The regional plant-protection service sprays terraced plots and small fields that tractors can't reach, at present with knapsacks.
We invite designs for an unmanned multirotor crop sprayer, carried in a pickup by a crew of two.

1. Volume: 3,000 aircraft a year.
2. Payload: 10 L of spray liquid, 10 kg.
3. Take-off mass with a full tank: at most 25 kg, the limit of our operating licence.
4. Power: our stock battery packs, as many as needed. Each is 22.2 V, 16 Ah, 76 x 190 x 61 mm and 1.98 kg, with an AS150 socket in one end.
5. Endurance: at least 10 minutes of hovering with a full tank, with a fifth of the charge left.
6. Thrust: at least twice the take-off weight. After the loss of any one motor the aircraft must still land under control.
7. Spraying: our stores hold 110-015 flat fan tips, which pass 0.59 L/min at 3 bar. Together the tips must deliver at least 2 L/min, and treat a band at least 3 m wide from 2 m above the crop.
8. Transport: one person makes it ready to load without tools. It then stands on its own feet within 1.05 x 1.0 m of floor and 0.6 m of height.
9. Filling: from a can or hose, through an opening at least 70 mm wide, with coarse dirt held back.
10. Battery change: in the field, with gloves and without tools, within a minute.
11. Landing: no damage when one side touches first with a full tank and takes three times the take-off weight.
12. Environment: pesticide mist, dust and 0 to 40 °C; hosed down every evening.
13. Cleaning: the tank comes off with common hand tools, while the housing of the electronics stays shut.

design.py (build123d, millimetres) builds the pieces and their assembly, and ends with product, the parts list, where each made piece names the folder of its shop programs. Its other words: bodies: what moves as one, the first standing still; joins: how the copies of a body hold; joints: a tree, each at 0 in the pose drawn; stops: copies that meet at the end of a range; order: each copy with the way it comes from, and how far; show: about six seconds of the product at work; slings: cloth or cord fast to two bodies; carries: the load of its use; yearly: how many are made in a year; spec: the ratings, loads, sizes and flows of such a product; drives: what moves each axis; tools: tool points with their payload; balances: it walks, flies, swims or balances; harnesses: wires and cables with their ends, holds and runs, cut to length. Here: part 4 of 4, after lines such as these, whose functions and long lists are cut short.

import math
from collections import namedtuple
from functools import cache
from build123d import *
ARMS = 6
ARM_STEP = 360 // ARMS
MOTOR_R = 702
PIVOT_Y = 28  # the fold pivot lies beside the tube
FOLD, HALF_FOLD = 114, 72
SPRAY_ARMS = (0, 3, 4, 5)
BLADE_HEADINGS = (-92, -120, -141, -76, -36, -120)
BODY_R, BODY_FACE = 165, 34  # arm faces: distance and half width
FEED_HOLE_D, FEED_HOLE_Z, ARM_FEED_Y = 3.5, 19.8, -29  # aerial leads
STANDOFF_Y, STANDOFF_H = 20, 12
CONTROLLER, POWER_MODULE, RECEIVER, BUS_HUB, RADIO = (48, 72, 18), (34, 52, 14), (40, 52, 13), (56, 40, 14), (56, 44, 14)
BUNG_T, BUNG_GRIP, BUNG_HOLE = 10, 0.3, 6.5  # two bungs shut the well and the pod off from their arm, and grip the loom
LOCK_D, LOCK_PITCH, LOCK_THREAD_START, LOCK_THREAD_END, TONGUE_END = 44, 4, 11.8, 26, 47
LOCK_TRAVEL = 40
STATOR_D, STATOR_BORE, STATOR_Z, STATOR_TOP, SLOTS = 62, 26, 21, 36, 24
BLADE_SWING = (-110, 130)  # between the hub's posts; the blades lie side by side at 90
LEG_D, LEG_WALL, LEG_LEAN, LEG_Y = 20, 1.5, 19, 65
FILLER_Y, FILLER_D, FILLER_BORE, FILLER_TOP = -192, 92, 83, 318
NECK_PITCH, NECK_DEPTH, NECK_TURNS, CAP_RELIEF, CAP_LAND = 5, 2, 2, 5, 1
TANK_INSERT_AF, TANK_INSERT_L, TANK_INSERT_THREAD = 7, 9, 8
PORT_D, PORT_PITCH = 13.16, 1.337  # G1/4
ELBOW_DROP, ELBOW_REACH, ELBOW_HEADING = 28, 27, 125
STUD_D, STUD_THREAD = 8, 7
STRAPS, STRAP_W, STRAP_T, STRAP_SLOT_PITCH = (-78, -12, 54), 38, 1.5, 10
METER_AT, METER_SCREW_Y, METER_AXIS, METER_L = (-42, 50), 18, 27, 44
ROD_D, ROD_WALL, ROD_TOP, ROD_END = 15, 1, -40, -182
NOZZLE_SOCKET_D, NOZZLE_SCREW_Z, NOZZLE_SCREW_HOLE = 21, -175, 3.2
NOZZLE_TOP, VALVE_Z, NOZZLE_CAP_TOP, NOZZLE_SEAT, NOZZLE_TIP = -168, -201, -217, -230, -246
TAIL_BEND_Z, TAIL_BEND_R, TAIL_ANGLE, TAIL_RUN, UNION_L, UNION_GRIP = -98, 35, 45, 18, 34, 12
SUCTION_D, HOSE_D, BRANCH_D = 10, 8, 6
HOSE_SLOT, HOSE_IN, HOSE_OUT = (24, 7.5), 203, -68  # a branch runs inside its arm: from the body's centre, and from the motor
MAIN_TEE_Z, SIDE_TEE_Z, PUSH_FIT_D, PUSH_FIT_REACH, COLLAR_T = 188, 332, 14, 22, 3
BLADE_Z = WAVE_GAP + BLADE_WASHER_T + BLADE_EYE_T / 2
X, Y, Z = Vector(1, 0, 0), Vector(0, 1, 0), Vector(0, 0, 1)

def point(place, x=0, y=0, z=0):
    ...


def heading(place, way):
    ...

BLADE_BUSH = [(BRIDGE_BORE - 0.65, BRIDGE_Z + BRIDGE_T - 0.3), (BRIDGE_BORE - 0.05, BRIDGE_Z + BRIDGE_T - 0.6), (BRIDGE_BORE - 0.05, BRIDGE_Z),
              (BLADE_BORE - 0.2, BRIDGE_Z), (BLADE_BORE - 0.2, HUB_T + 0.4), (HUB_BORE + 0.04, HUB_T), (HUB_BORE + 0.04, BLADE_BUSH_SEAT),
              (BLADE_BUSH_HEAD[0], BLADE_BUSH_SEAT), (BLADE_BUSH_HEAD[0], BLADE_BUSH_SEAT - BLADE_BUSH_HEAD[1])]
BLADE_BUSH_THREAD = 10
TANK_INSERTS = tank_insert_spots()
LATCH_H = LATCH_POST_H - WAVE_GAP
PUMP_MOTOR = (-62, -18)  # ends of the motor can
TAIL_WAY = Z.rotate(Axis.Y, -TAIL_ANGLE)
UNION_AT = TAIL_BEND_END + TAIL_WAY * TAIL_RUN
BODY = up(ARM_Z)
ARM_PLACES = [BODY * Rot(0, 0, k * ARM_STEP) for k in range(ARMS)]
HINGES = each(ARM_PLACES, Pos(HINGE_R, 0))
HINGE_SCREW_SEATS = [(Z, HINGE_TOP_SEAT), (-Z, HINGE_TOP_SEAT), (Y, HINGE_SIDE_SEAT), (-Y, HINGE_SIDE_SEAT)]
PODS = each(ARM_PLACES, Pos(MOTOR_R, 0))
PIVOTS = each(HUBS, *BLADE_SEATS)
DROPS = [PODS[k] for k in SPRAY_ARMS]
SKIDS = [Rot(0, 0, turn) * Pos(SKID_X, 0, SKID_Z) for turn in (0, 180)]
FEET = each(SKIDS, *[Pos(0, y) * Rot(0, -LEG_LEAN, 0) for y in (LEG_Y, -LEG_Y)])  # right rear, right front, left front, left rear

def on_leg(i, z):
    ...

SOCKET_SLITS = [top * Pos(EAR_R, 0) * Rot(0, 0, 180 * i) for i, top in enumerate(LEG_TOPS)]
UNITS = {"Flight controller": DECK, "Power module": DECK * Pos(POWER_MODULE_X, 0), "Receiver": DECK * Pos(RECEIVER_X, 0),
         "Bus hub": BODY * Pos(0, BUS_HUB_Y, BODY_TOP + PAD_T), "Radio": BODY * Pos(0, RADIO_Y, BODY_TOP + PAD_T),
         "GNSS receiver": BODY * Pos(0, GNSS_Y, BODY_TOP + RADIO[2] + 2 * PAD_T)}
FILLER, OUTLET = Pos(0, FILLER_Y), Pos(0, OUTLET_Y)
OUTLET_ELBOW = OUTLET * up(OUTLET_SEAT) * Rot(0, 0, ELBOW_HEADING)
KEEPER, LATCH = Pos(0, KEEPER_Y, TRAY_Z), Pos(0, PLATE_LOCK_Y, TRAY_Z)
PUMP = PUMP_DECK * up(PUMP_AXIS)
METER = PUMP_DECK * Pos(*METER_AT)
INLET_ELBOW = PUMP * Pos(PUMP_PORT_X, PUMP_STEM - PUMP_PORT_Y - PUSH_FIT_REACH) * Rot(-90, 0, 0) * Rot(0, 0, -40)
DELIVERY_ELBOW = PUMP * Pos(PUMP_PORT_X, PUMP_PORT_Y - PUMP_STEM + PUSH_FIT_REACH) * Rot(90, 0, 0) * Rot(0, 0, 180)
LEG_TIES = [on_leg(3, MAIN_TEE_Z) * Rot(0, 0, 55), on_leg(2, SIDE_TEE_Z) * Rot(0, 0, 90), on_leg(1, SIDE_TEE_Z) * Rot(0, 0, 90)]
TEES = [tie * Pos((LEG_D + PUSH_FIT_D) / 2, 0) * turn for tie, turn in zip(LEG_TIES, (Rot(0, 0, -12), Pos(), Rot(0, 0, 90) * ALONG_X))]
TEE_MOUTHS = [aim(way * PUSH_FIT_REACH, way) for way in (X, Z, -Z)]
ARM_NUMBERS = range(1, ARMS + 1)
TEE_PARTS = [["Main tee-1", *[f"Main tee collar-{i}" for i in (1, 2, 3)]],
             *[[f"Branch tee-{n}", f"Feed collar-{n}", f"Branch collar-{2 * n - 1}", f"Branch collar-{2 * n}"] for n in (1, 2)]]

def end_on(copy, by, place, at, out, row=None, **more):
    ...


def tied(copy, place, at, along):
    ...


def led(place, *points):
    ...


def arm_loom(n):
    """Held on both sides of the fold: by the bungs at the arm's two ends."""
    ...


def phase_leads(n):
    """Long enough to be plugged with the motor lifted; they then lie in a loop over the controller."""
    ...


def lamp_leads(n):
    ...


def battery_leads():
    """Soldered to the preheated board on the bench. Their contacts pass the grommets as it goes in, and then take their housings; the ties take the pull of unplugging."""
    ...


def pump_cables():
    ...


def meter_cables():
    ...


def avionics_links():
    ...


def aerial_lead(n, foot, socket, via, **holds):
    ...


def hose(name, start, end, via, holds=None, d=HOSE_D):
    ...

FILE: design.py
def tee_mouth(tee, mouth):
    return end_on(TEE_PARTS[tee][1 + mouth], "fitting", TEES[tee] * TEE_MOUTHS[mouth], Z * COLLAR_T, Z)


def nozzle_hose(i, start, length, points):
    """Enters its arm beside the collar, where its slack hangs, runs up the middle of the loom's spiral, and leaves under the pod."""
    arm, pod = ARM_PLACES[SPRAY_ARMS[i - 1]], DROPS[i - 1]
    inside = [(HOSE_IN - 14, 0, -32), (HOSE_IN, 0, -16), (HOSE_IN + 22, 2, -4), *[X * x for x in range(250, 600, 25)], (MOTOR_R + HOSE_OUT - 24, 0, 1), (MOTOR_R + HOSE_OUT, 0, -15)]
    union_mouth = end_on(f"Hose union-{i}", "fitting", pod, UNION_AT + TAIL_WAY * UNION_L, TAIL_WAY)
    return hose(f"Nozzle feed {i}", start, union_mouth, [length, *points, *led(arm, *inside)], d=BRANCH_D)


def hoses():
    def elbow(name, place):
        return end_on(f"{name} elbow-1", "fitting", place, X * PUSH_FIT_REACH, X)

    def meter(way):
        return end_on("Flow meter-1", "fitting", METER, way * METER_L / 2 + Z * METER_AXIS, way)

    outlet = end_on("Outlet elbow-1", "fitting", OUTLET_ELBOW, (ELBOW_REACH, 0, -ELBOW_DROP), X)
    return [
        hose("Suction hose", outlet, elbow("Inlet", INLET_ELBOW), [205, (-45, -15, 50), (-55, 50, 66)], d=SUCTION_D),
        hose("Delivery hose", elbow("Delivery", DELIVERY_ELBOW), meter(X), [25]),
        hose("Meter hose", meter(-X), tee_mouth(0, 0), [125, (-215, -22, 184), (-236, 8, 197)]),
        hose("Left hose", tee_mouth(0, 1), tee_mouth(1, 0), [305, (-190, 24, 258), (-186, -60, 288), (-186, -120, 304), (-165, -148, 320)]),
        hose("Cross hose", tee_mouth(0, 2), tee_mouth(2, 0), [508, (-200, 42, 128), (-130, 30, 96), (0, 15, 76), (90, 0, 84), (178, -35, 132), "leg", 112],
             {"leg": tied("Leg-2", on_leg(1, 203), (0, LEG_D / 2 + HOSE_D / 2 + 2, 0), Z)}),
        nozzle_hose(1, tee_mouth(2, 2), 636, [(184, -40, 360), (176, -12, 385)]),
        nozzle_hose(2, tee_mouth(1, 2), 735, [(-172, -80, 284), (-188, -52, 300), (-170, -18, 350), (-172, -2, 385)]),
        nozzle_hose(3, tee_mouth(1, 1), 660, [(-116, -90, 382), (-88, -125, 388)]),
        nozzle_hose(4, tee_mouth(2, 1), 710, [(92, -58, 336), (72, -105, 372)])]


HARNESSES = [*[harness(n) for harness in (arm_loom, phase_leads, lamp_leads) for n in ARM_NUMBERS], battery_leads(), *pump_cables(), *meter_cables(), *avionics_links(),
             aerial_lead(1, ((-6, 0, 2.2), -X), ((RADIO[0] / 2, 0, 7), X),
                         [110, *led(BODY, (0, -155, FEED_HOLE_Z), (8, -142, 28), (40, -130, 29), (56, -116, 30))]),
             aerial_lead(2, ((0, 7, 2.3), Y), ((-RADIO[0] / 2, 0, 7), -X),
                         [65, *led(BODY, (-200, -27, FEED_HOLE_Z)), "seal", 160, *led(BODY, (-140, -32, 28), (-80, -90, 29))],
                         seal={"by": "glue", "on": "Body-1", "at": point(BODY, 1 - BODY_R, ARM_FEED_Y, FEED_HOLE_Z), "along": X}),
             *hoses()]


# ======== Pieces

def made(folder, material, finish, **more):
    return {"folder": folder, "material": material, "finish": finish, **more}


def bought(name, material, finish, grams, **more):
    return {"bought": name, "material": material, "finish": finish, "grams": grams, **more}


def stainless(standard, *names):
    return {name: {"bought": standard, "material": "stainless steel 304", "finish": "stainless steel"} for name in names}


def thread(male, d, pitch, start, end):
    return {"male": male, "d": d, "pitch": pitch, "from": start, "to": end}


NYLON, SPRING_STRIP, BLACK, ANODISED = "PA6-GF30", "stainless spring steel 301", "#1b1c1e plastic", "#17181d anodised"
MOTOR_KIT = "frameless brushless outrunner motor 6215, 180 KV, 48 V, 24 slots, 28 poles"
PUMP_UNIT = "brushless diaphragm pump 48 V 60 W, 5 L/min, 3.5 bar, with motor controller, IP67"
NOZZLE_UNIT = "spray nozzle for a 15 mm rod, with 6 mm push-in inlet, anti-drip valve, quarter-turn cap and turnable flat fan tip 110-015"
TEE_UNIT, BRANCH_UNIT = "push-in tee, 8 mm tube, 10 bar", "push-in reducing tee, 6-8-6 mm tube, 10 bar"

PIECES = {
    "Body": made("body", NYLON, BLACK),
    "Canopy": made("canopy", "ASA", "#243a70 plastic"),
    "Canopy gasket": made("canopy_gasket", "foam", "black foam"),
    "Nose panel": made("nose_panel", "ASA", BLACK),
    "Avionics plate": made("avionics_plate", "phenolic laminate", BLACK),
    "Damping pad": made("damping_pad", "foam", "grey foam"),
    "Power board": made("power_board", "FR4", "black"),
    "Signal board": made("signal_board", "FR4", "black"),
    "Inner arm": made("inner_arm", "aluminium 6061-T6", ANODISED),  # 7075 doesn't extrude hollow
    "Root collar": made("root_collar", "rubber EPDM", "black rubber"),
    "Arm bung": made("arm_bung", "foam", "black foam"),
    "Tube bung": made("tube_bung", "foam", "black foam"),
    "Inner hinge": made("inner_hinge", NYLON, BLACK),
    "Outer hinge": made("outer_hinge", NYLON, BLACK),
    "Lock sleeve": made("lock_sleeve", NYLON, BLACK),
    "Hinge bush": made("hinge_bush", "brass C360", "brass"),
    "Arm clip": made("arm_clip", "TPU", BLACK),  # a hard grade, 64 Shore D
    "Pod": made("pod", "aluminium A380", "black paint"),
    "Pod clamp": made("pod_clamp", "aluminium A380", "black paint"),
    "Lamp board": made("lamp_board", "FR4", "white"),
    "Clear lens": made("lamp_lens", "PC", "clear"),
    "Green lens": made("lamp_lens", "PC", "#3fe0a8 plastic"),  # clear with a green tint
    "Stator carrier": made("stator_carrier", "aluminium 6061-T6", ANODISED),
    "Bell": made("bell", "aluminium 6061-T6", ANODISED),
    "Motor shaft": made("motor_shaft", "stainless steel 303", "stainless steel"),
    "Hub": made("hub", "aluminium A380", "black paint"),
    "Bridge": made("bridge", "aluminium 6061-T6", ANODISED),
    "Blade bush": made("blade_bush", "stainless steel 303", "stainless steel",
                       threads=[thread(False, 4, 0.7, Z * BLADE_BUSH[0][1], Z * (BLADE_BUSH[0][1] - BLADE_BUSH_THREAD))]),
    "Blade CCW": made("blade_ccw", NYLON, "#24252b plastic"),
    "Blade CW": made("blade_cw", NYLON, "#24252b plastic"),
    "Leg socket right": made("leg_socket_right", NYLON, BLACK),
    "Leg socket left": made("leg_socket_left", NYLON, BLACK),
    "Leg": made("leg", "aluminium 7075-T6", ANODISED),
    "Skid": made("skid", "aluminium 7075-T6", ANODISED),
    "Skid tee": made("skid_tee", NYLON, BLACK),
    "Tank clamp": made("tank_clamp", NYLON, BLACK),
    "Tank": made("tank", "HDPE", "white plastic"),
    "Tank boss": made("tank_boss", "HDPE", "white plastic"),
    "Filler neck": made("filler_neck", "HDPE", "white plastic"),
    "Outlet neck": made("outlet_neck", "HDPE", "white plastic"),
    "Tank damper": made("tank_damper", "rubber EPDM", "black rubber"),
    "Filler cap": made("filler_cap", "PP", BLACK),
    "Filler seal": made("filler_seal", "rubber EPDM", "black rubber"),
    "Tether": made("tether", "PP", BLACK, flexible=True),
    "Neck band": made("neck_band", "PP", BLACK),
    "Outlet cap": made("outlet_cap", "PP", BLACK),
    "Outlet seal": made("outlet_seal", "rubber EPDM", "black rubber"),
    "Battery plate": made("battery_plate", "phenolic laminate", BLACK),
    "Plate keeper": made("plate_keeper", NYLON, BLACK),
    "Plate lock": made("plate_lock", NYLON, BLACK),
    "Battery spacer": made("battery_spacer", "foam", "black foam"),
    "Pump bracket": made("pump_bracket", "aluminium 6061-T6", ANODISED),
    "Rod root": made("rod_root", "silicone", "black rubber"),
    "Root plate": made("root_plate", "stainless steel 304", "stainless steel"),
    "Drop rod": made("drop_rod", "aluminium 6061-T6", ANODISED),

    # Screws without a lock nut come with a dry thread-locking patch, which their names and the joins leave out
    **stainless("ISO7380 M3x4", "Nozzle screw"),
    **stainless("ISO7380 M3x6", "Hinge screw", "Standoff screw", "Pump screw", "Rod screw"),
    **stainless("ISO7380 M3x8", "Canopy screw", "Panel screw", "Board screw", "Plate screw", "Hub screw"),
    **stainless("ISO7380 M4x8", "Blade screw"),
    **stainless("ISO7380 M4x10", "Bracket screw"),
    **stainless("ISO7380 M4x12", "Keeper screw"),
    **stainless("ISO7380 M5x55", "Pivot bolt"),
    **stainless("ISO7380 M5x60", "Tank bolt"),
    **stainless("ISO4762 M4x12", "Flange screw"),
    **stainless("ISO4762 M3x12", "Pod screw", "Motor screw"),
    **stainless("ISO4762 M3x16", "Socket screw", "Tee screw", "Clamp screw", "Band screw"),
    **stainless("ISO4762 M3x50", "Root bolt", "Clip bolt"),
    **stainless("ISO10511 M3", "Root nut", "Clip nut", "Socket nut", "Tee nut", "Clamp nut", "Band nut"),
    **stainless("ISO7040 M5", "Pivot nut", "Tank nut"),
    "Body insert": {"bought": "INSERT M3x5"},
    "Leg insert": {"bought": "INSERT M4x8"},
    "Shaft clip": {"bought": "DIN6799 6", "flexible": True},
    "Bearing outer ring": {"bought": "BEARING 698"},
    "Bearing inner ring": {"bought": "BEARING 698"},
    "Tank washer": bought("large washer ISO7093 M5, 15 x 1", "stainless steel 304", "stainless steel", 1.2),
    "Blade washer": bought("nylon friction washer 8.2 x 21 x 0.5", "PA6", BLACK, 0.15),
    "Wave washer": bought("single-wave spring washer 8.4 x 18 x 0.35, spring temper, free height 1.4, 58 N/mm", SPRING_STRIP, "stainless steel", 0.55, flexible=True),
    "Preload washer": bought("single-wave spring washer 8.2 x 14 x 0.25, spring temper, free height 1.5, 25 N/mm", SPRING_STRIP, "stainless steel", 0.2, flexible=True),
    "Latch washer": bought("single-wave spring washer 8.2 x 11.5 x 0.3, spring temper, free height 1.15, 45 N/mm", SPRING_STRIP, "stainless steel", 0.12, flexible=True),
    "Arm rivet": bought("blind rivet 3.2 x 8, countersunk, stainless, grip 3 to 5", "stainless steel 304", "stainless steel", 0.5, set=True),
    "Tank insert": bought("blind hexagon mould-in insert M4, 7 x 9", "stainless steel 304", "stainless steel", 2.2, threads=[thread(False, 4, 0.7, Z * 0, Z * -TANK_INSERT_THREAD)]),
    "Standoff": bought("hexagon standoff M3 x 12, female-female", "brass", "brass", 2, threads=[thread(False, 3, 0.5, Z * 0, Z * STANDOFF_H)]),
    "Latch post": bought("low-head shoulder screw M4 x 7, shoulder 8 x 12, head 12", "stainless steel 304", "stainless steel", 7,
                         threads=[thread(True, 4, 0.7, Z * 0, Z * -STUD_THREAD)]),
    "Main grommet": bought("rubber grommet for a 9 mm hole, 9 x 6, 2 mm panel", "rubber", "black rubber", 0.7, flexible=True),
    "Side grommet": bought("rubber grommet for an 8 mm hole, 8 x 5, 2 mm panel", "rubber", "black rubber", 1, flexible=True),
    "Skid plug": bought("rubber end plug for tube dia. 20 x 1.5", "rubber", "black rubber", 2),
    "Cable tie": bought("cable tie 3.6 x 200, nylon, 180 N", "PA6", BLACK, 1, flexible=True),
    "Outer arm": bought("roll-wrapped carbon fibre tube 30 x 1.2, cut to length, slotted and drilled", "carbon fibre", "#26272c plastic", 55),
    "Stator": bought(MOTOR_KIT, "copper", "copper", 215),
    "Magnet ring": bought(MOTOR_KIT, "steel", "black paint", 86),
    "Speed controller": bought("potted field-oriented motor controller 80 A, 6 to 14 cells, with bullet sockets and 5 V lamp output", "aluminium", "dark grey plastic", 55),
    "Flight controller": bought("flight controller with inertial sensors and barometer, 5 V 2.5 W", "aluminium", "dark grey paint", 85),
    "Power module": bought("power module, 18 to 60 V in, 5 V 3 A out", "aluminium", "dark grey paint", 40),
    "Receiver": bought("2.4 GHz control receiver with built-in aerials, 5 V 0.7 W", "ABS", "grey plastic", 25),
    "Bus hub": bought("CAN bus hub, 5 V 0.3 W", "aluminium", "dark grey paint", 40),
    "Radio": bought("telemetry and RTK radio, 5 V 2 W", "aluminium", "dark grey paint", 55),
    "GNSS receiver": bought("GNSS receiver with compass, 5 V 0.5 W", "ABS", "white plastic", 35),
    "Status lamp": bought("status lamp module, 5 V 0.5 W, self-adhesive", "PC", "#3fe0a8 plastic", 8),
    "Antenna": bought("whip antenna with self-adhesive foot and RG178 lead", "ABS", BLACK, 9),
    "Battery": bought("lithium polymer battery pack 6S 22.2 V 16 Ah with protection board, thermistor and AS150 anti-spark socket", "PVC", "#2b6fd0 plastic", 1980),
    "Battery strap": bought("hook-and-loop strap 38 x 500", "fabric", "black fabric", 14, flexible=True),
    "Strainer": bought("filler strainer basket 93, 30 mesh", "PP", "white plastic", 15),
    "Outlet filter": bought("suction filter 35, 50 mesh", "PP", "white plastic", 3),
    "Vent": bought("snap-in tank breather valve 12, EPDM", "rubber EPDM", "black rubber", 4),
    "Outlet elbow": bought("push-in long elbow G1/4 with O-ring, 10 mm tube, swivelling, 10 bar", "PBT", BLACK, 24, threads=[thread(True, PORT_D, PORT_PITCH, Z * 0, Z * 7)]),
    "Inlet elbow": bought("push-in elbow, 10 mm tube, 10 bar", "PBT", BLACK, 12),
    "Delivery elbow": bought("push-in elbow, 8 mm tube, 10 bar", "PBT", BLACK, 8),
    "Main tee": bought(TEE_UNIT, "PBT", BLACK, 11),
    "Main tee collar": bought(TEE_UNIT, "acetal (POM)", "#2a48c8 plastic", 0.4),
    "Branch tee": bought(BRANCH_UNIT, "PBT", BLACK, 10),
    "Feed collar": bought(BRANCH_UNIT, "acetal (POM)", "#2a48c8 plastic", 0.4),
    "Branch collar": bought(BRANCH_UNIT, "acetal (POM)", "#2a48c8 plastic", 0.4),
    "Hose union": bought("push-in straight union, 6 mm tube, 10 bar", "PBT", "#1c2240 plastic", 5),
    "Pump": bought(PUMP_UNIT, "PP", BLACK, 290),
    "Pump rotor": bought(PUMP_UNIT, "steel", "steel", 100),
    "Flow meter": bought("pulse flow meter 0.2 to 6 L/min, 5 V, 8 mm push-in ports", "acetal (POM)", BLACK, 40),
    "Nozzle body": bought(NOZZLE_UNIT, "PP", BLACK, 26,
                          threads=[thread(False, 3, 0.5, Z * NOZZLE_SCREW_Z + way * NOZZLE_SOCKET_D / 2, Z * NOZZLE_SCREW_Z + way * ROD_D / 2) for way in (Y, -Y)]),
    "Nozzle cap": bought(NOZZLE_UNIT, "acetal (POM)", "#17a589 plastic", 6),
    "Nozzle tip": bought(NOZZLE_UNIT, "acetal (POM)", "#17a589 plastic", 1.5),
    "Nozzle hose": bought("PU hose 6 x 4, cut to length", "TPU", "clear", 3, flexible=True, tube=6),
}


# ======== Bodies, joints and joins

def copies(name, n=1, count=1):
    """The n-th set of so many copies of a piece."""
    return [f"{name}-{(n - 1) * count + i + 1}" for i in range(count)]


def one_each(n, *names):
    return [f"{name}-{n}" for name in names]


def blades(n):
    return copies("Blade CCW" if n % 2 else "Blade CW", (n + 1) // 2, 2)


def lens(n):
    return f"Clear lens-{n}" if n <= 4 else f"Green lens-{n - 4}"


def leg_socket(n):
    return f"Leg socket {'right' if n % 2 else 'left'}-{(n + 1) // 2}"


UNLOCKED = {f"lock {n}": 360 * LOCK_TRAVEL / LOCK_PITCH for n in ARM_NUMBERS}
PARKED = {f"rotor {n}": ((n - 1) * ARM_STEP - BLADE_HEADINGS[n - 1] + 90) % 180 - 90 for n in ARM_NUMBERS}  # blades along their arms
FOLDED = {f"fold {n}": FOLD for n in ARM_NUMBERS}

BODIES = {"frame": ["Body-1"], "pump shaft": ["Pump rotor-1"], "filler cap": one_each(1, "Filler cap", "Filler seal", "Vent"), "plate latch": ["Plate lock-1"]}

JOINTS = [{"name": "pump", "type": "hinge", "on": "frame", "moves": "pump shaft", "at": point(PUMP, PUMP_MOTOR[1]), "axis": heading(PUMP, X)},
          {"name": "filler", "type": "screw", "on": "frame", "moves": "filler cap", "at": point(FILLER, z=FILLER_TOP), "axis": Z, "pitch": NECK_PITCH,
           "range": [0, 1200], "comes_out": True},
          {"name": "plate latch", "type": "hinge", "on": "frame", "moves": "plate latch", "at": point(LATCH, z=LATCH_H / 2), "axis": Z, "holds_by": ["Latch washer-1", "Plate lock-1"]}]
DRIVES = [{"joint": "pump", "by": ["Pump-1", "Pump rotor-1"], "rated": 0.16, "peak": 0.4, "speed": 18000}]
STOPS = []
GROMMETS = copies("Main grommet", 1, 2) + copies("Side grommet", 1, 2)
JOINS = [*[[insert, "Body-1", "press"] for insert in copies("Body insert", 1, 16) + copies("Leg insert", 1, 16)],  # knurled, and melted in
         *[[*one_each(n, "Tank boss", "Tank insert"), "overmould"] for n in range(1, len(TANK_INSERTS) + 1)],
         *[[fitting, "Tank-1", "weld"] for fitting in one_each(1, "Filler neck", "Outlet neck") + copies("Tank boss", 1, len(TANK_INSERTS))],
         *[[name, "Body-1", "snap"] for name in GROMMETS],
         *[[f"Damping pad-{i + 1}", other, "glue"] for i, (unit, under) in enumerate(zip(UNITS, ["Avionics plate"] * 3 + ["Body", "Body", "Radio"])) for other in one_each(1, unit, under)],
         *[[f"Cable tie-{i + 1}", other, "tie"] for i, n in enumerate((4, 3, 2)) for other in (f"Leg-{n}", TEE_PARTS[i][0])],
         *[[strap, other, "tie"] for strap in copies("Battery strap", 1, len(STRAPS)) for other in ("Battery-1", "Battery-2")],  # hook and loop
         *[[f"Skid plug-{n}", f"Skid-{(n + 1) // 2}", "press"] for n in range(1, 5)],
         ["Canopy gasket-1", "Body-1", "glue"], ["Status lamp-1", "Body-1", "glue"], ["Antenna-1", "Nose panel-1", "glue"], ["Antenna-2", "Inner arm-4", "glue"],
         ["Battery spacer-1", "Battery-1", "glue"], ["Vent-1", "Filler cap-1", "snap"], ["Neck band-1", "Filler neck-1", "clamp"],
         ["Inlet elbow-1", "Pump-1", "press"], ["Delivery elbow-1", "Pump-1", "press"]]  # the elbows grip by toothed collets and seal by O-rings

for n, hinge, motor in zip(ARM_NUMBERS, HINGES, PODS):
    BODIES[f"arm {n}"] = [*one_each(n, "Outer hinge", "Outer arm", "Arm rivet", "Tube bung", "Pod", "Pod clamp", "Speed controller", "Lamp board", "Stator carrier", "Stator"), lens(n),
                          *copies("Pod screw", n, 6), *copies("Motor screw", n, 4), *copies("Bearing outer ring", n, 2)]
    BODIES[f"sleeve {n}"] = [f"Lock sleeve-{n}"]
    BODIES[f"rotor {n}"] = [*one_each(n, "Bell", "Magnet ring", "Motor shaft", "Preload washer", "Shaft clip", "Hub", "Bridge"), *copies("Bearing inner ring", n, 2),
                            *copies("Hub screw", n, 4), *copies("Blade bush", n, 2), *copies("Blade washer", n, 4), *copies("Wave washer", n, 2),
                            *copies("Blade screw", n, 2)]
    others = {name: HALF_FOLD for name in FOLDED if name != f"fold {n}"}  # the arms fold together, each over the next
    JOINTS += [{"name": f"fold {n}", "type": "hinge", "on": "frame", "moves": f"arm {n}", "at": point(hinge, y=PIVOT_Y), "axis": Z, "range": [0, FOLD],
                "after": UNLOCKED | PARKED | others, "holds_by": [f"Lock sleeve-{n}", f"Inner hinge-{n}"]},
               {"name": f"lock {n}", "type": "screw", "on": f"arm {n}", "moves": f"sleeve {n}", "at": point(hinge, LOCK_THREAD_END - 8), "axis": heading(hinge, X),
                "pitch": LOCK_PITCH, "range": [0, UNLOCKED[f"lock {n}"]], "holds_by": [f"Lock sleeve-{n}", f"Outer hinge-{n}"],
                "comes_out": True},  # off its thread after three and a half turns, it then slides
               {"name": f"rotor {n}", "type": "hinge", "on": f"arm {n}", "moves": f"rotor {n}", "at": point(motor, z=STATOR_Z), "axis": Z}]
    for i, (side, blade) in enumerate(zip("ab", blades(n))):
        BODIES[f"blade {n}{side}"] = [blade]
        JOINTS.append({"name": f"blade {n}{side}", "type": "hinge", "on": f"rotor {n}", "moves": f"blade {n}{side}", "at": point(PIVOTS[2 * n - 2 + i], z=BLADE_Z),
                       "axis": Z, "range": BLADE_SWING if n % 2 else [-a for a in reversed(BLADE_SWING)], "holds_by": [copies("Blade washer", n, 4)[2 * i + 1], blade]})
    STOPS += [{"joint": f"fold {n}", "at": 0, "between": one_each(n, "Outer hinge", "Inner hinge")},
              {"joint": f"fold {n}", "at": FOLD, "between": [f"Outer arm-{n}", f"Arm clip-{n % ARMS + 1}"]}]
    DRIVES.append({"joint": f"rotor {n}", "by": one_each(n, "Stator", "Magnet ring"), "rated": 1.2, "peak": 3, "speed": 37200})
    JOINS += [*[[bush, f"Inner hinge-{n}", "press"] for bush in copies("Hinge bush", n, 2)],
              *[[race, f"Stator carrier-{n}", "press"] for race in copies("Bearing outer ring", n, 2)],
              *[[*one_each(n, a, b), how] for a, b, how in (
                  ("Root collar", "Inner arm", "press"), ("Outer arm", "Outer hinge", "glue"), ("Pod clamp", "Outer arm", "clamp"), ("Speed controller", "Pod", "glue"),
                  ("Arm bung", "Inner arm", "press"), ("Tube bung", "Outer arm", "press"), ("Arm rivet", "Outer arm", "stake"), ("Arm rivet", "Outer hinge", "stake"),
                  ("Lamp board", "Pod", "glue"), ("Stator", "Stator carrier", "glue"), ("Shaft clip", "Motor shaft", "snap"),
                  ("Motor shaft", "Bell", "press"), ("Magnet ring", "Bell", "press"))],  # both with retaining compound as well
              [lens(n), f"Pod-{n}", "glue"]]

for n, k in enumerate(SPRAY_ARMS, 1):
    BODIES[f"arm {k + 1}"] += one_each(n, "Rod root", "Root plate", "Drop rod", "Nozzle body", "Nozzle cap", "Nozzle tip", "Nozzle hose", "Hose union")
    BODIES[f"arm {k + 1}"] += copies("Rod screw", n, 2) + copies("Nozzle screw", n, 2)
    JOINS += [[*one_each(n, a, b), how] for a, b, how in (
        ("Rod root", "Root plate", "overmould"), ("Rod root", "Drop rod", "overmould"), ("Nozzle hose", "Nozzle body", "press"),
        ("Hose union", "Nozzle hose", "press"))]  # nozzle and union grip by toothed collets and seal by O-rings
JOINS += [[fitting, f"Leg-{n}", "clamp"] for n in range(1, 5) for fitting in (leg_socket(n), f"Tank clamp-{n}", f"Skid tee-{n}")]
JOINS += [[f"Skid tee-{n}", f"Skid-{(n + 1) // 2}", "clamp"] for n in range(1, 5)]


# ======== Order of assembly

def put(names, way=None, travel=30, **more):
    step = {"put": [names] if isinstance(names, str) else names, **more}
    return step if way is None else step | {"from": way, "travel": travel}


def group(name, steps, way=None, travel=30, **more):
    return [{"group": name, "steps": steps}, put(f"@{name}", way, travel, **more)]


def screwed(at, way, pitch, travel):
    return {"path": [way * 16, way * travel], "lead": pitch, "at": at}


def inner_arm_steps(n):
    hinge = HINGES[n - 1]
    out, screws, bushes = heading(hinge, X), copies("Hinge screw", n, 8), copies("Hinge bush", n, 2)
    return [*group(f"inner arm {n}", [
        put(f"Inner hinge-{n}"), put(bushes[0], Z), put(bushes[1], -Z), put(f"Inner arm-{n}", -out, 70),
        *[put(screws[2 * i:2 * i + 2], heading(hinge, way)) for i, (way, _) in enumerate(HINGE_SCREW_SEATS)],
        put(f"Root collar-{n}", -out, 135), put(f"Arm clip-{n}", heading(hinge, -Y), 40), put(f"Clip bolt-{n}", Z, 60), put(f"Clip nut-{n}", -Z)], out, 125),
        put(copies("Root nut", n, 3), -Z), put(copies("Root bolt", n, 3), Z, 65)]


def outer_arm_steps(n):
    out = heading(HINGES[n - 1], X)
    lower, upper = zip(copies("Bearing outer ring", n, 2), copies("Bearing inner ring", n, 2))
    rotor = group(f"rotor {n}", [put(f"Bell-{n}"), put(f"Motor shaft-{n}", Z, 40), put(f"Magnet ring-{n}", -Z, 40)], Z, 40)
    motor = group(f"motor {n}", [put(f"Stator carrier-{n}"), put(lower, -Z), put(upper, Z), put(f"Preload washer-{n}", Z), put(f"Stator-{n}", Z), *rotor,
                                 put(f"Shaft clip-{n}", path=[-out * 12, -Z * 20])], Z, 30)
    drive = group(f"drive {n}", [put(f"Pod-{n}"), put(f"Speed controller-{n}", Z, 40), *motor, put(copies("Motor screw", n, 4), -Z, 40),
                                 put(f"Lamp board-{n}", out), put(lens(n), out)], path=[-Z * 4, out * 80])
    return [*group(f"outer arm {n}", [put(f"Outer hinge-{n}"), put(f"Outer arm-{n}", out, 60), put(f"Arm rivet-{n}", heading(HINGES[n - 1], -Y))], out, 60),
            put(f"Pivot bolt-{n}", Z, 65), put(f"Pivot nut-{n}", -Z), put(f"Lock sleeve-{n}", **screwed(point(HINGES[n - 1]), out, LOCK_PITCH, 340)),
            put(f"Tube bung-{n}", out), *drive, put(f"Pod clamp-{n}", Z, 50), put(copies("Pod screw", n, 6), Z), put(f"Arm bung-{n}", path=[-out * (BUNG_T + 1), Z * 50])]


def propeller_steps(n):
    washers = copies("Blade washer", n, 4)
    return [*group(f"propeller {n}", [put(f"Hub-{n}"), put(copies("Blade bush", n, 2), -Z), put(copies("Wave washer", n, 2), Z), put(washers[::2], Z),
                                      put(blades(n), Z), put(washers[1::2], Z), put(f"Bridge-{n}", Z), put(copies("Blade screw", n, 2), Z)], Z, 30),
            put(copies("Hub screw", n, 4), Z)]


def leg_steps(n):
    down, side, across = heading(FEET[n - 1], -Z), heading(FEET[n - 1], Y), heading(SOCKET_SLITS[n - 1], Y)
    return [*group(f"leg {n}", [
        put(f"Leg-{n}"), put(f"Tank clamp-{n}", -down, 200), put(copies("Clamp nut", n, 2), -side), put(copies("Clamp screw", n, 2), side), put(f"Tank nut-{n}", side),
        put(leg_socket(n), -down, 55), put(copies("Socket nut", n, 2), -across), put(copies("Socket screw", n, 2), across)], -Z, 30), put(copies("Flange screw", n, 4), -Z, 14)]


def skid_steps(n):
    tees, down, side = (2 * n - 1, 2 * n), heading(FEET[2 * n - 1], -Z), heading(SKIDS[n - 1], Y)
    outward = heading(FEET[2 * n - 1], X)
    return [*group(f"skid {n}", [put(f"Skid-{n}"), *[step for i, way in zip(tees, (side, -side)) for step in (put(f"Skid tee-{i}", way, 210), put(f"Skid plug-{i}", way))]], down, 50),
            put(copies("Tee nut", n, 6), -outward), put(copies("Tee screw", n, 6), outward)]


def nozzle_steps(n):
    """The hose is led down through the rod and pushed into the nozzle in the open; then both go home together."""
    drop, screws = DROPS[n - 1], copies("Nozzle screw", n, 2)
    return [*group(f"nozzle {n}", [put(f"Drop rod-{n}"), put(f"Rod root-{n}", Z), put(f"Root plate-{n}", Z), put(f"Nozzle hose-{n}", in_place="threaded"),
                                   put(one_each(n, "Nozzle body", "Nozzle cap", "Nozzle tip"), -Z), put(screws[0], heading(drop, Y)), put(screws[1], heading(drop, -Y)),
                                   put(f"Hose union-{n}", heading(drop, TAIL_WAY))], -Z, 30),
            put(copies("Rod screw", n, 2), -Z, 60)]


UNDER_PUMP = heading(PUMP, Z)
BODY_INSERTS, DAMPERS = copies("Body insert", 1, 16), copies("Tank damper", 1, 8)
ORDER = [
    put("Body-1"), put(BODY_INSERTS[:14], Z, 70), put(copies("Leg insert", 1, 16), -Z), put(BODY_INSERTS[14:], -Y), put(GROMMETS, -Z),
    *group("boards", [put("Power board-1"), put(copies("Standoff", 1, 2), Z), put(copies("Standoff screw", 1, 2), -Z)], Z, 70),
    put(copies("Board screw", 1, 4), Z, 70), put("Signal board-1", Z, 70), put(copies("Standoff screw", 2, 2), Z, 70),
    *[step for n in ARM_NUMBERS for step in inner_arm_steps(n)],
    *[step for n in range(1, 5) for step in leg_steps(n)],
    *skid_steps(1), *skid_steps(2),
    *[step for n in ARM_NUMBERS for step in outer_arm_steps(n)],
    *group("tank", [
        put("Tank-1"), put("Filler neck-1", Z), put("Outlet neck-1", -Z),
        *[step for n, (_, way) in enumerate(TANK_INSERTS, 1) for step in group(f"boss {n}", [put(f"Tank insert-{n}"), put(f"Tank boss-{n}", -way, 15)], way, 15)],
        put("Outlet filter-1", -Z, 40), *group("outlet", [put("Outlet cap-1"), put("Outlet seal-1", Z), put("Outlet elbow-1", -Z)], **screwed(point(OUTLET), -Z, NECK_PITCH, 20)),
        put("Tether-1", in_place="threaded"), put("Neck band-1", Z, 40), put("Band screw-1", -X), put("Band nut-1", X),
        put("Strainer-1", Z, 55), *group("filler", [put("Filler cap-1"), put("Filler seal-1", -Z, 40)], **screwed(point(FILLER), Z, NECK_PITCH, 20)),
        put("Vent-1", Z), put("Plate keeper-1", Z), put("Keeper screw-1", Z),
        put("Pump bracket-1", UNDER_PUMP), put(copies("Bracket screw", 1, 4), UNDER_PUMP),
        *group("pump", [put(one_each(1, "Pump", "Pump rotor")), put("Inlet elbow-1", Y), put("Delivery elbow-1", -Y)], UNDER_PUMP, 60),
        put("Flow meter-1", UNDER_PUMP, 60), put(copies("Pump screw", 1, 6), UNDER_PUMP, 60), put(DAMPERS[::2], Z)], -Z, 340),
    put(DAMPERS[1::2], -Z, 10), put(copies("Tank washer", 1, 4), -Z, 10), put(copies("Tank bolt", 1, 4), -Z, 70),
    *[step for n in range(1, 5) for step in nozzle_steps(n)],
    *[put(parts, heading(tie, X)) for parts, tie in zip(TEE_PARTS, LEG_TIES)], put(copies("Cable tie", 1, 3), in_place="tied"),
    put("Nose panel-1", -Y), put(copies("Panel screw", 1, 2), -Y), put("Status lamp-1", Y), put(copies("Antenna", 1, 2), Z),
    put("Avionics plate-1", Z), put(copies("Plate screw", 1, 4), Z), put(copies("Damping pad", 1, 5), Z), put(one_each(1, *UNITS)[:5], Z),
    put("Damping pad-6", Z), put("GNSS receiver-1", Z),
    put("Canopy gasket-1", Z, 80), put("Canopy-1", Z, 80), put(copies("Canopy screw", 1, ARMS), Z),
    *[step for n in ARM_NUMBERS for step in propeller_steps(n)],
    {"group": "batteries", "steps": [put("Battery plate-1"), put("Battery-1", Z), put("Battery spacer-1", X), put("Battery-2", X),
                                     put(copies("Battery strap", 1, len(STRAPS)), in_place="threaded")]},
    put("@batteries", path=[Y * 15, Z * 17, Y * 315]), *[put(name, Z) for name in one_each(1, "Plate lock", "Latch washer", "Latch post")],
]

SPIN = {f"rotor {n}": 1800 if n % 2 else -1800 for n in ARM_NUMBERS}
FULL_THRUST = 117
FLOWS = [{"of": "water", "bar": 0, "in": point(FILLER, z=FILLER_TOP - 55), "out": point(OUTLET_ELBOW, ELBOW_REACH - 2, 0, -ELBOW_DROP)},
         {"of": "water", "bar": 3.5, "in": point(INLET_ELBOW, PUSH_FIT_REACH - 2), "out": point(DELIVERY_ELBOW, PUSH_FIT_REACH - 2)},
         {"of": "water", "bar": 3.5, "in": point(DROPS[0], *(UNION_AT + TAIL_WAY * (UNION_L - 2))), "out": point(DROPS[0], z=NOZZLE_TIP + 4)}]

product = {
    "name": "Six-rotor crop spraying drone, 10 L",
    "yearly": 3000,
    "pieces": PIECES,
    "bodies": BODIES,
    "joins": JOINS,
    "joints": JOINTS,
    "stops": STOPS,
    "drives": DRIVES,
    "slings": [["Tether-1", "frame", "filler cap"]],
    "tools": [{"on": "Tank-1", "at": [0, -20, 215], "payload_kg": 10}],
    "balances": True,
    "harnesses": HARNESSES,
    "order": ORDER,
    "carries": [{"on": ["Tank-1"], "newtons": 100}],
    "show": [{"move": UNLOCKED | PARKED, "seconds": 1}, {"move": FOLDED, "seconds": 1.5}, {"move": dict.fromkeys(FOLDED, 0), "seconds": 1.5},
             {"move": dict.fromkeys(UNLOCKED, 0), "seconds": 1}, {"light": True, "seconds": 0.3}, {"move": SPIN | {"pump": 1440}, "seconds": 3, "steady": True}],
    "spec": {"grams": 15500, "volts": 44.4, "watts": 3600, "flows": FLOWS,
             "loads": [{"on": "Pod-1", "newtons": FULL_THRUST, "way": Z}]},
}
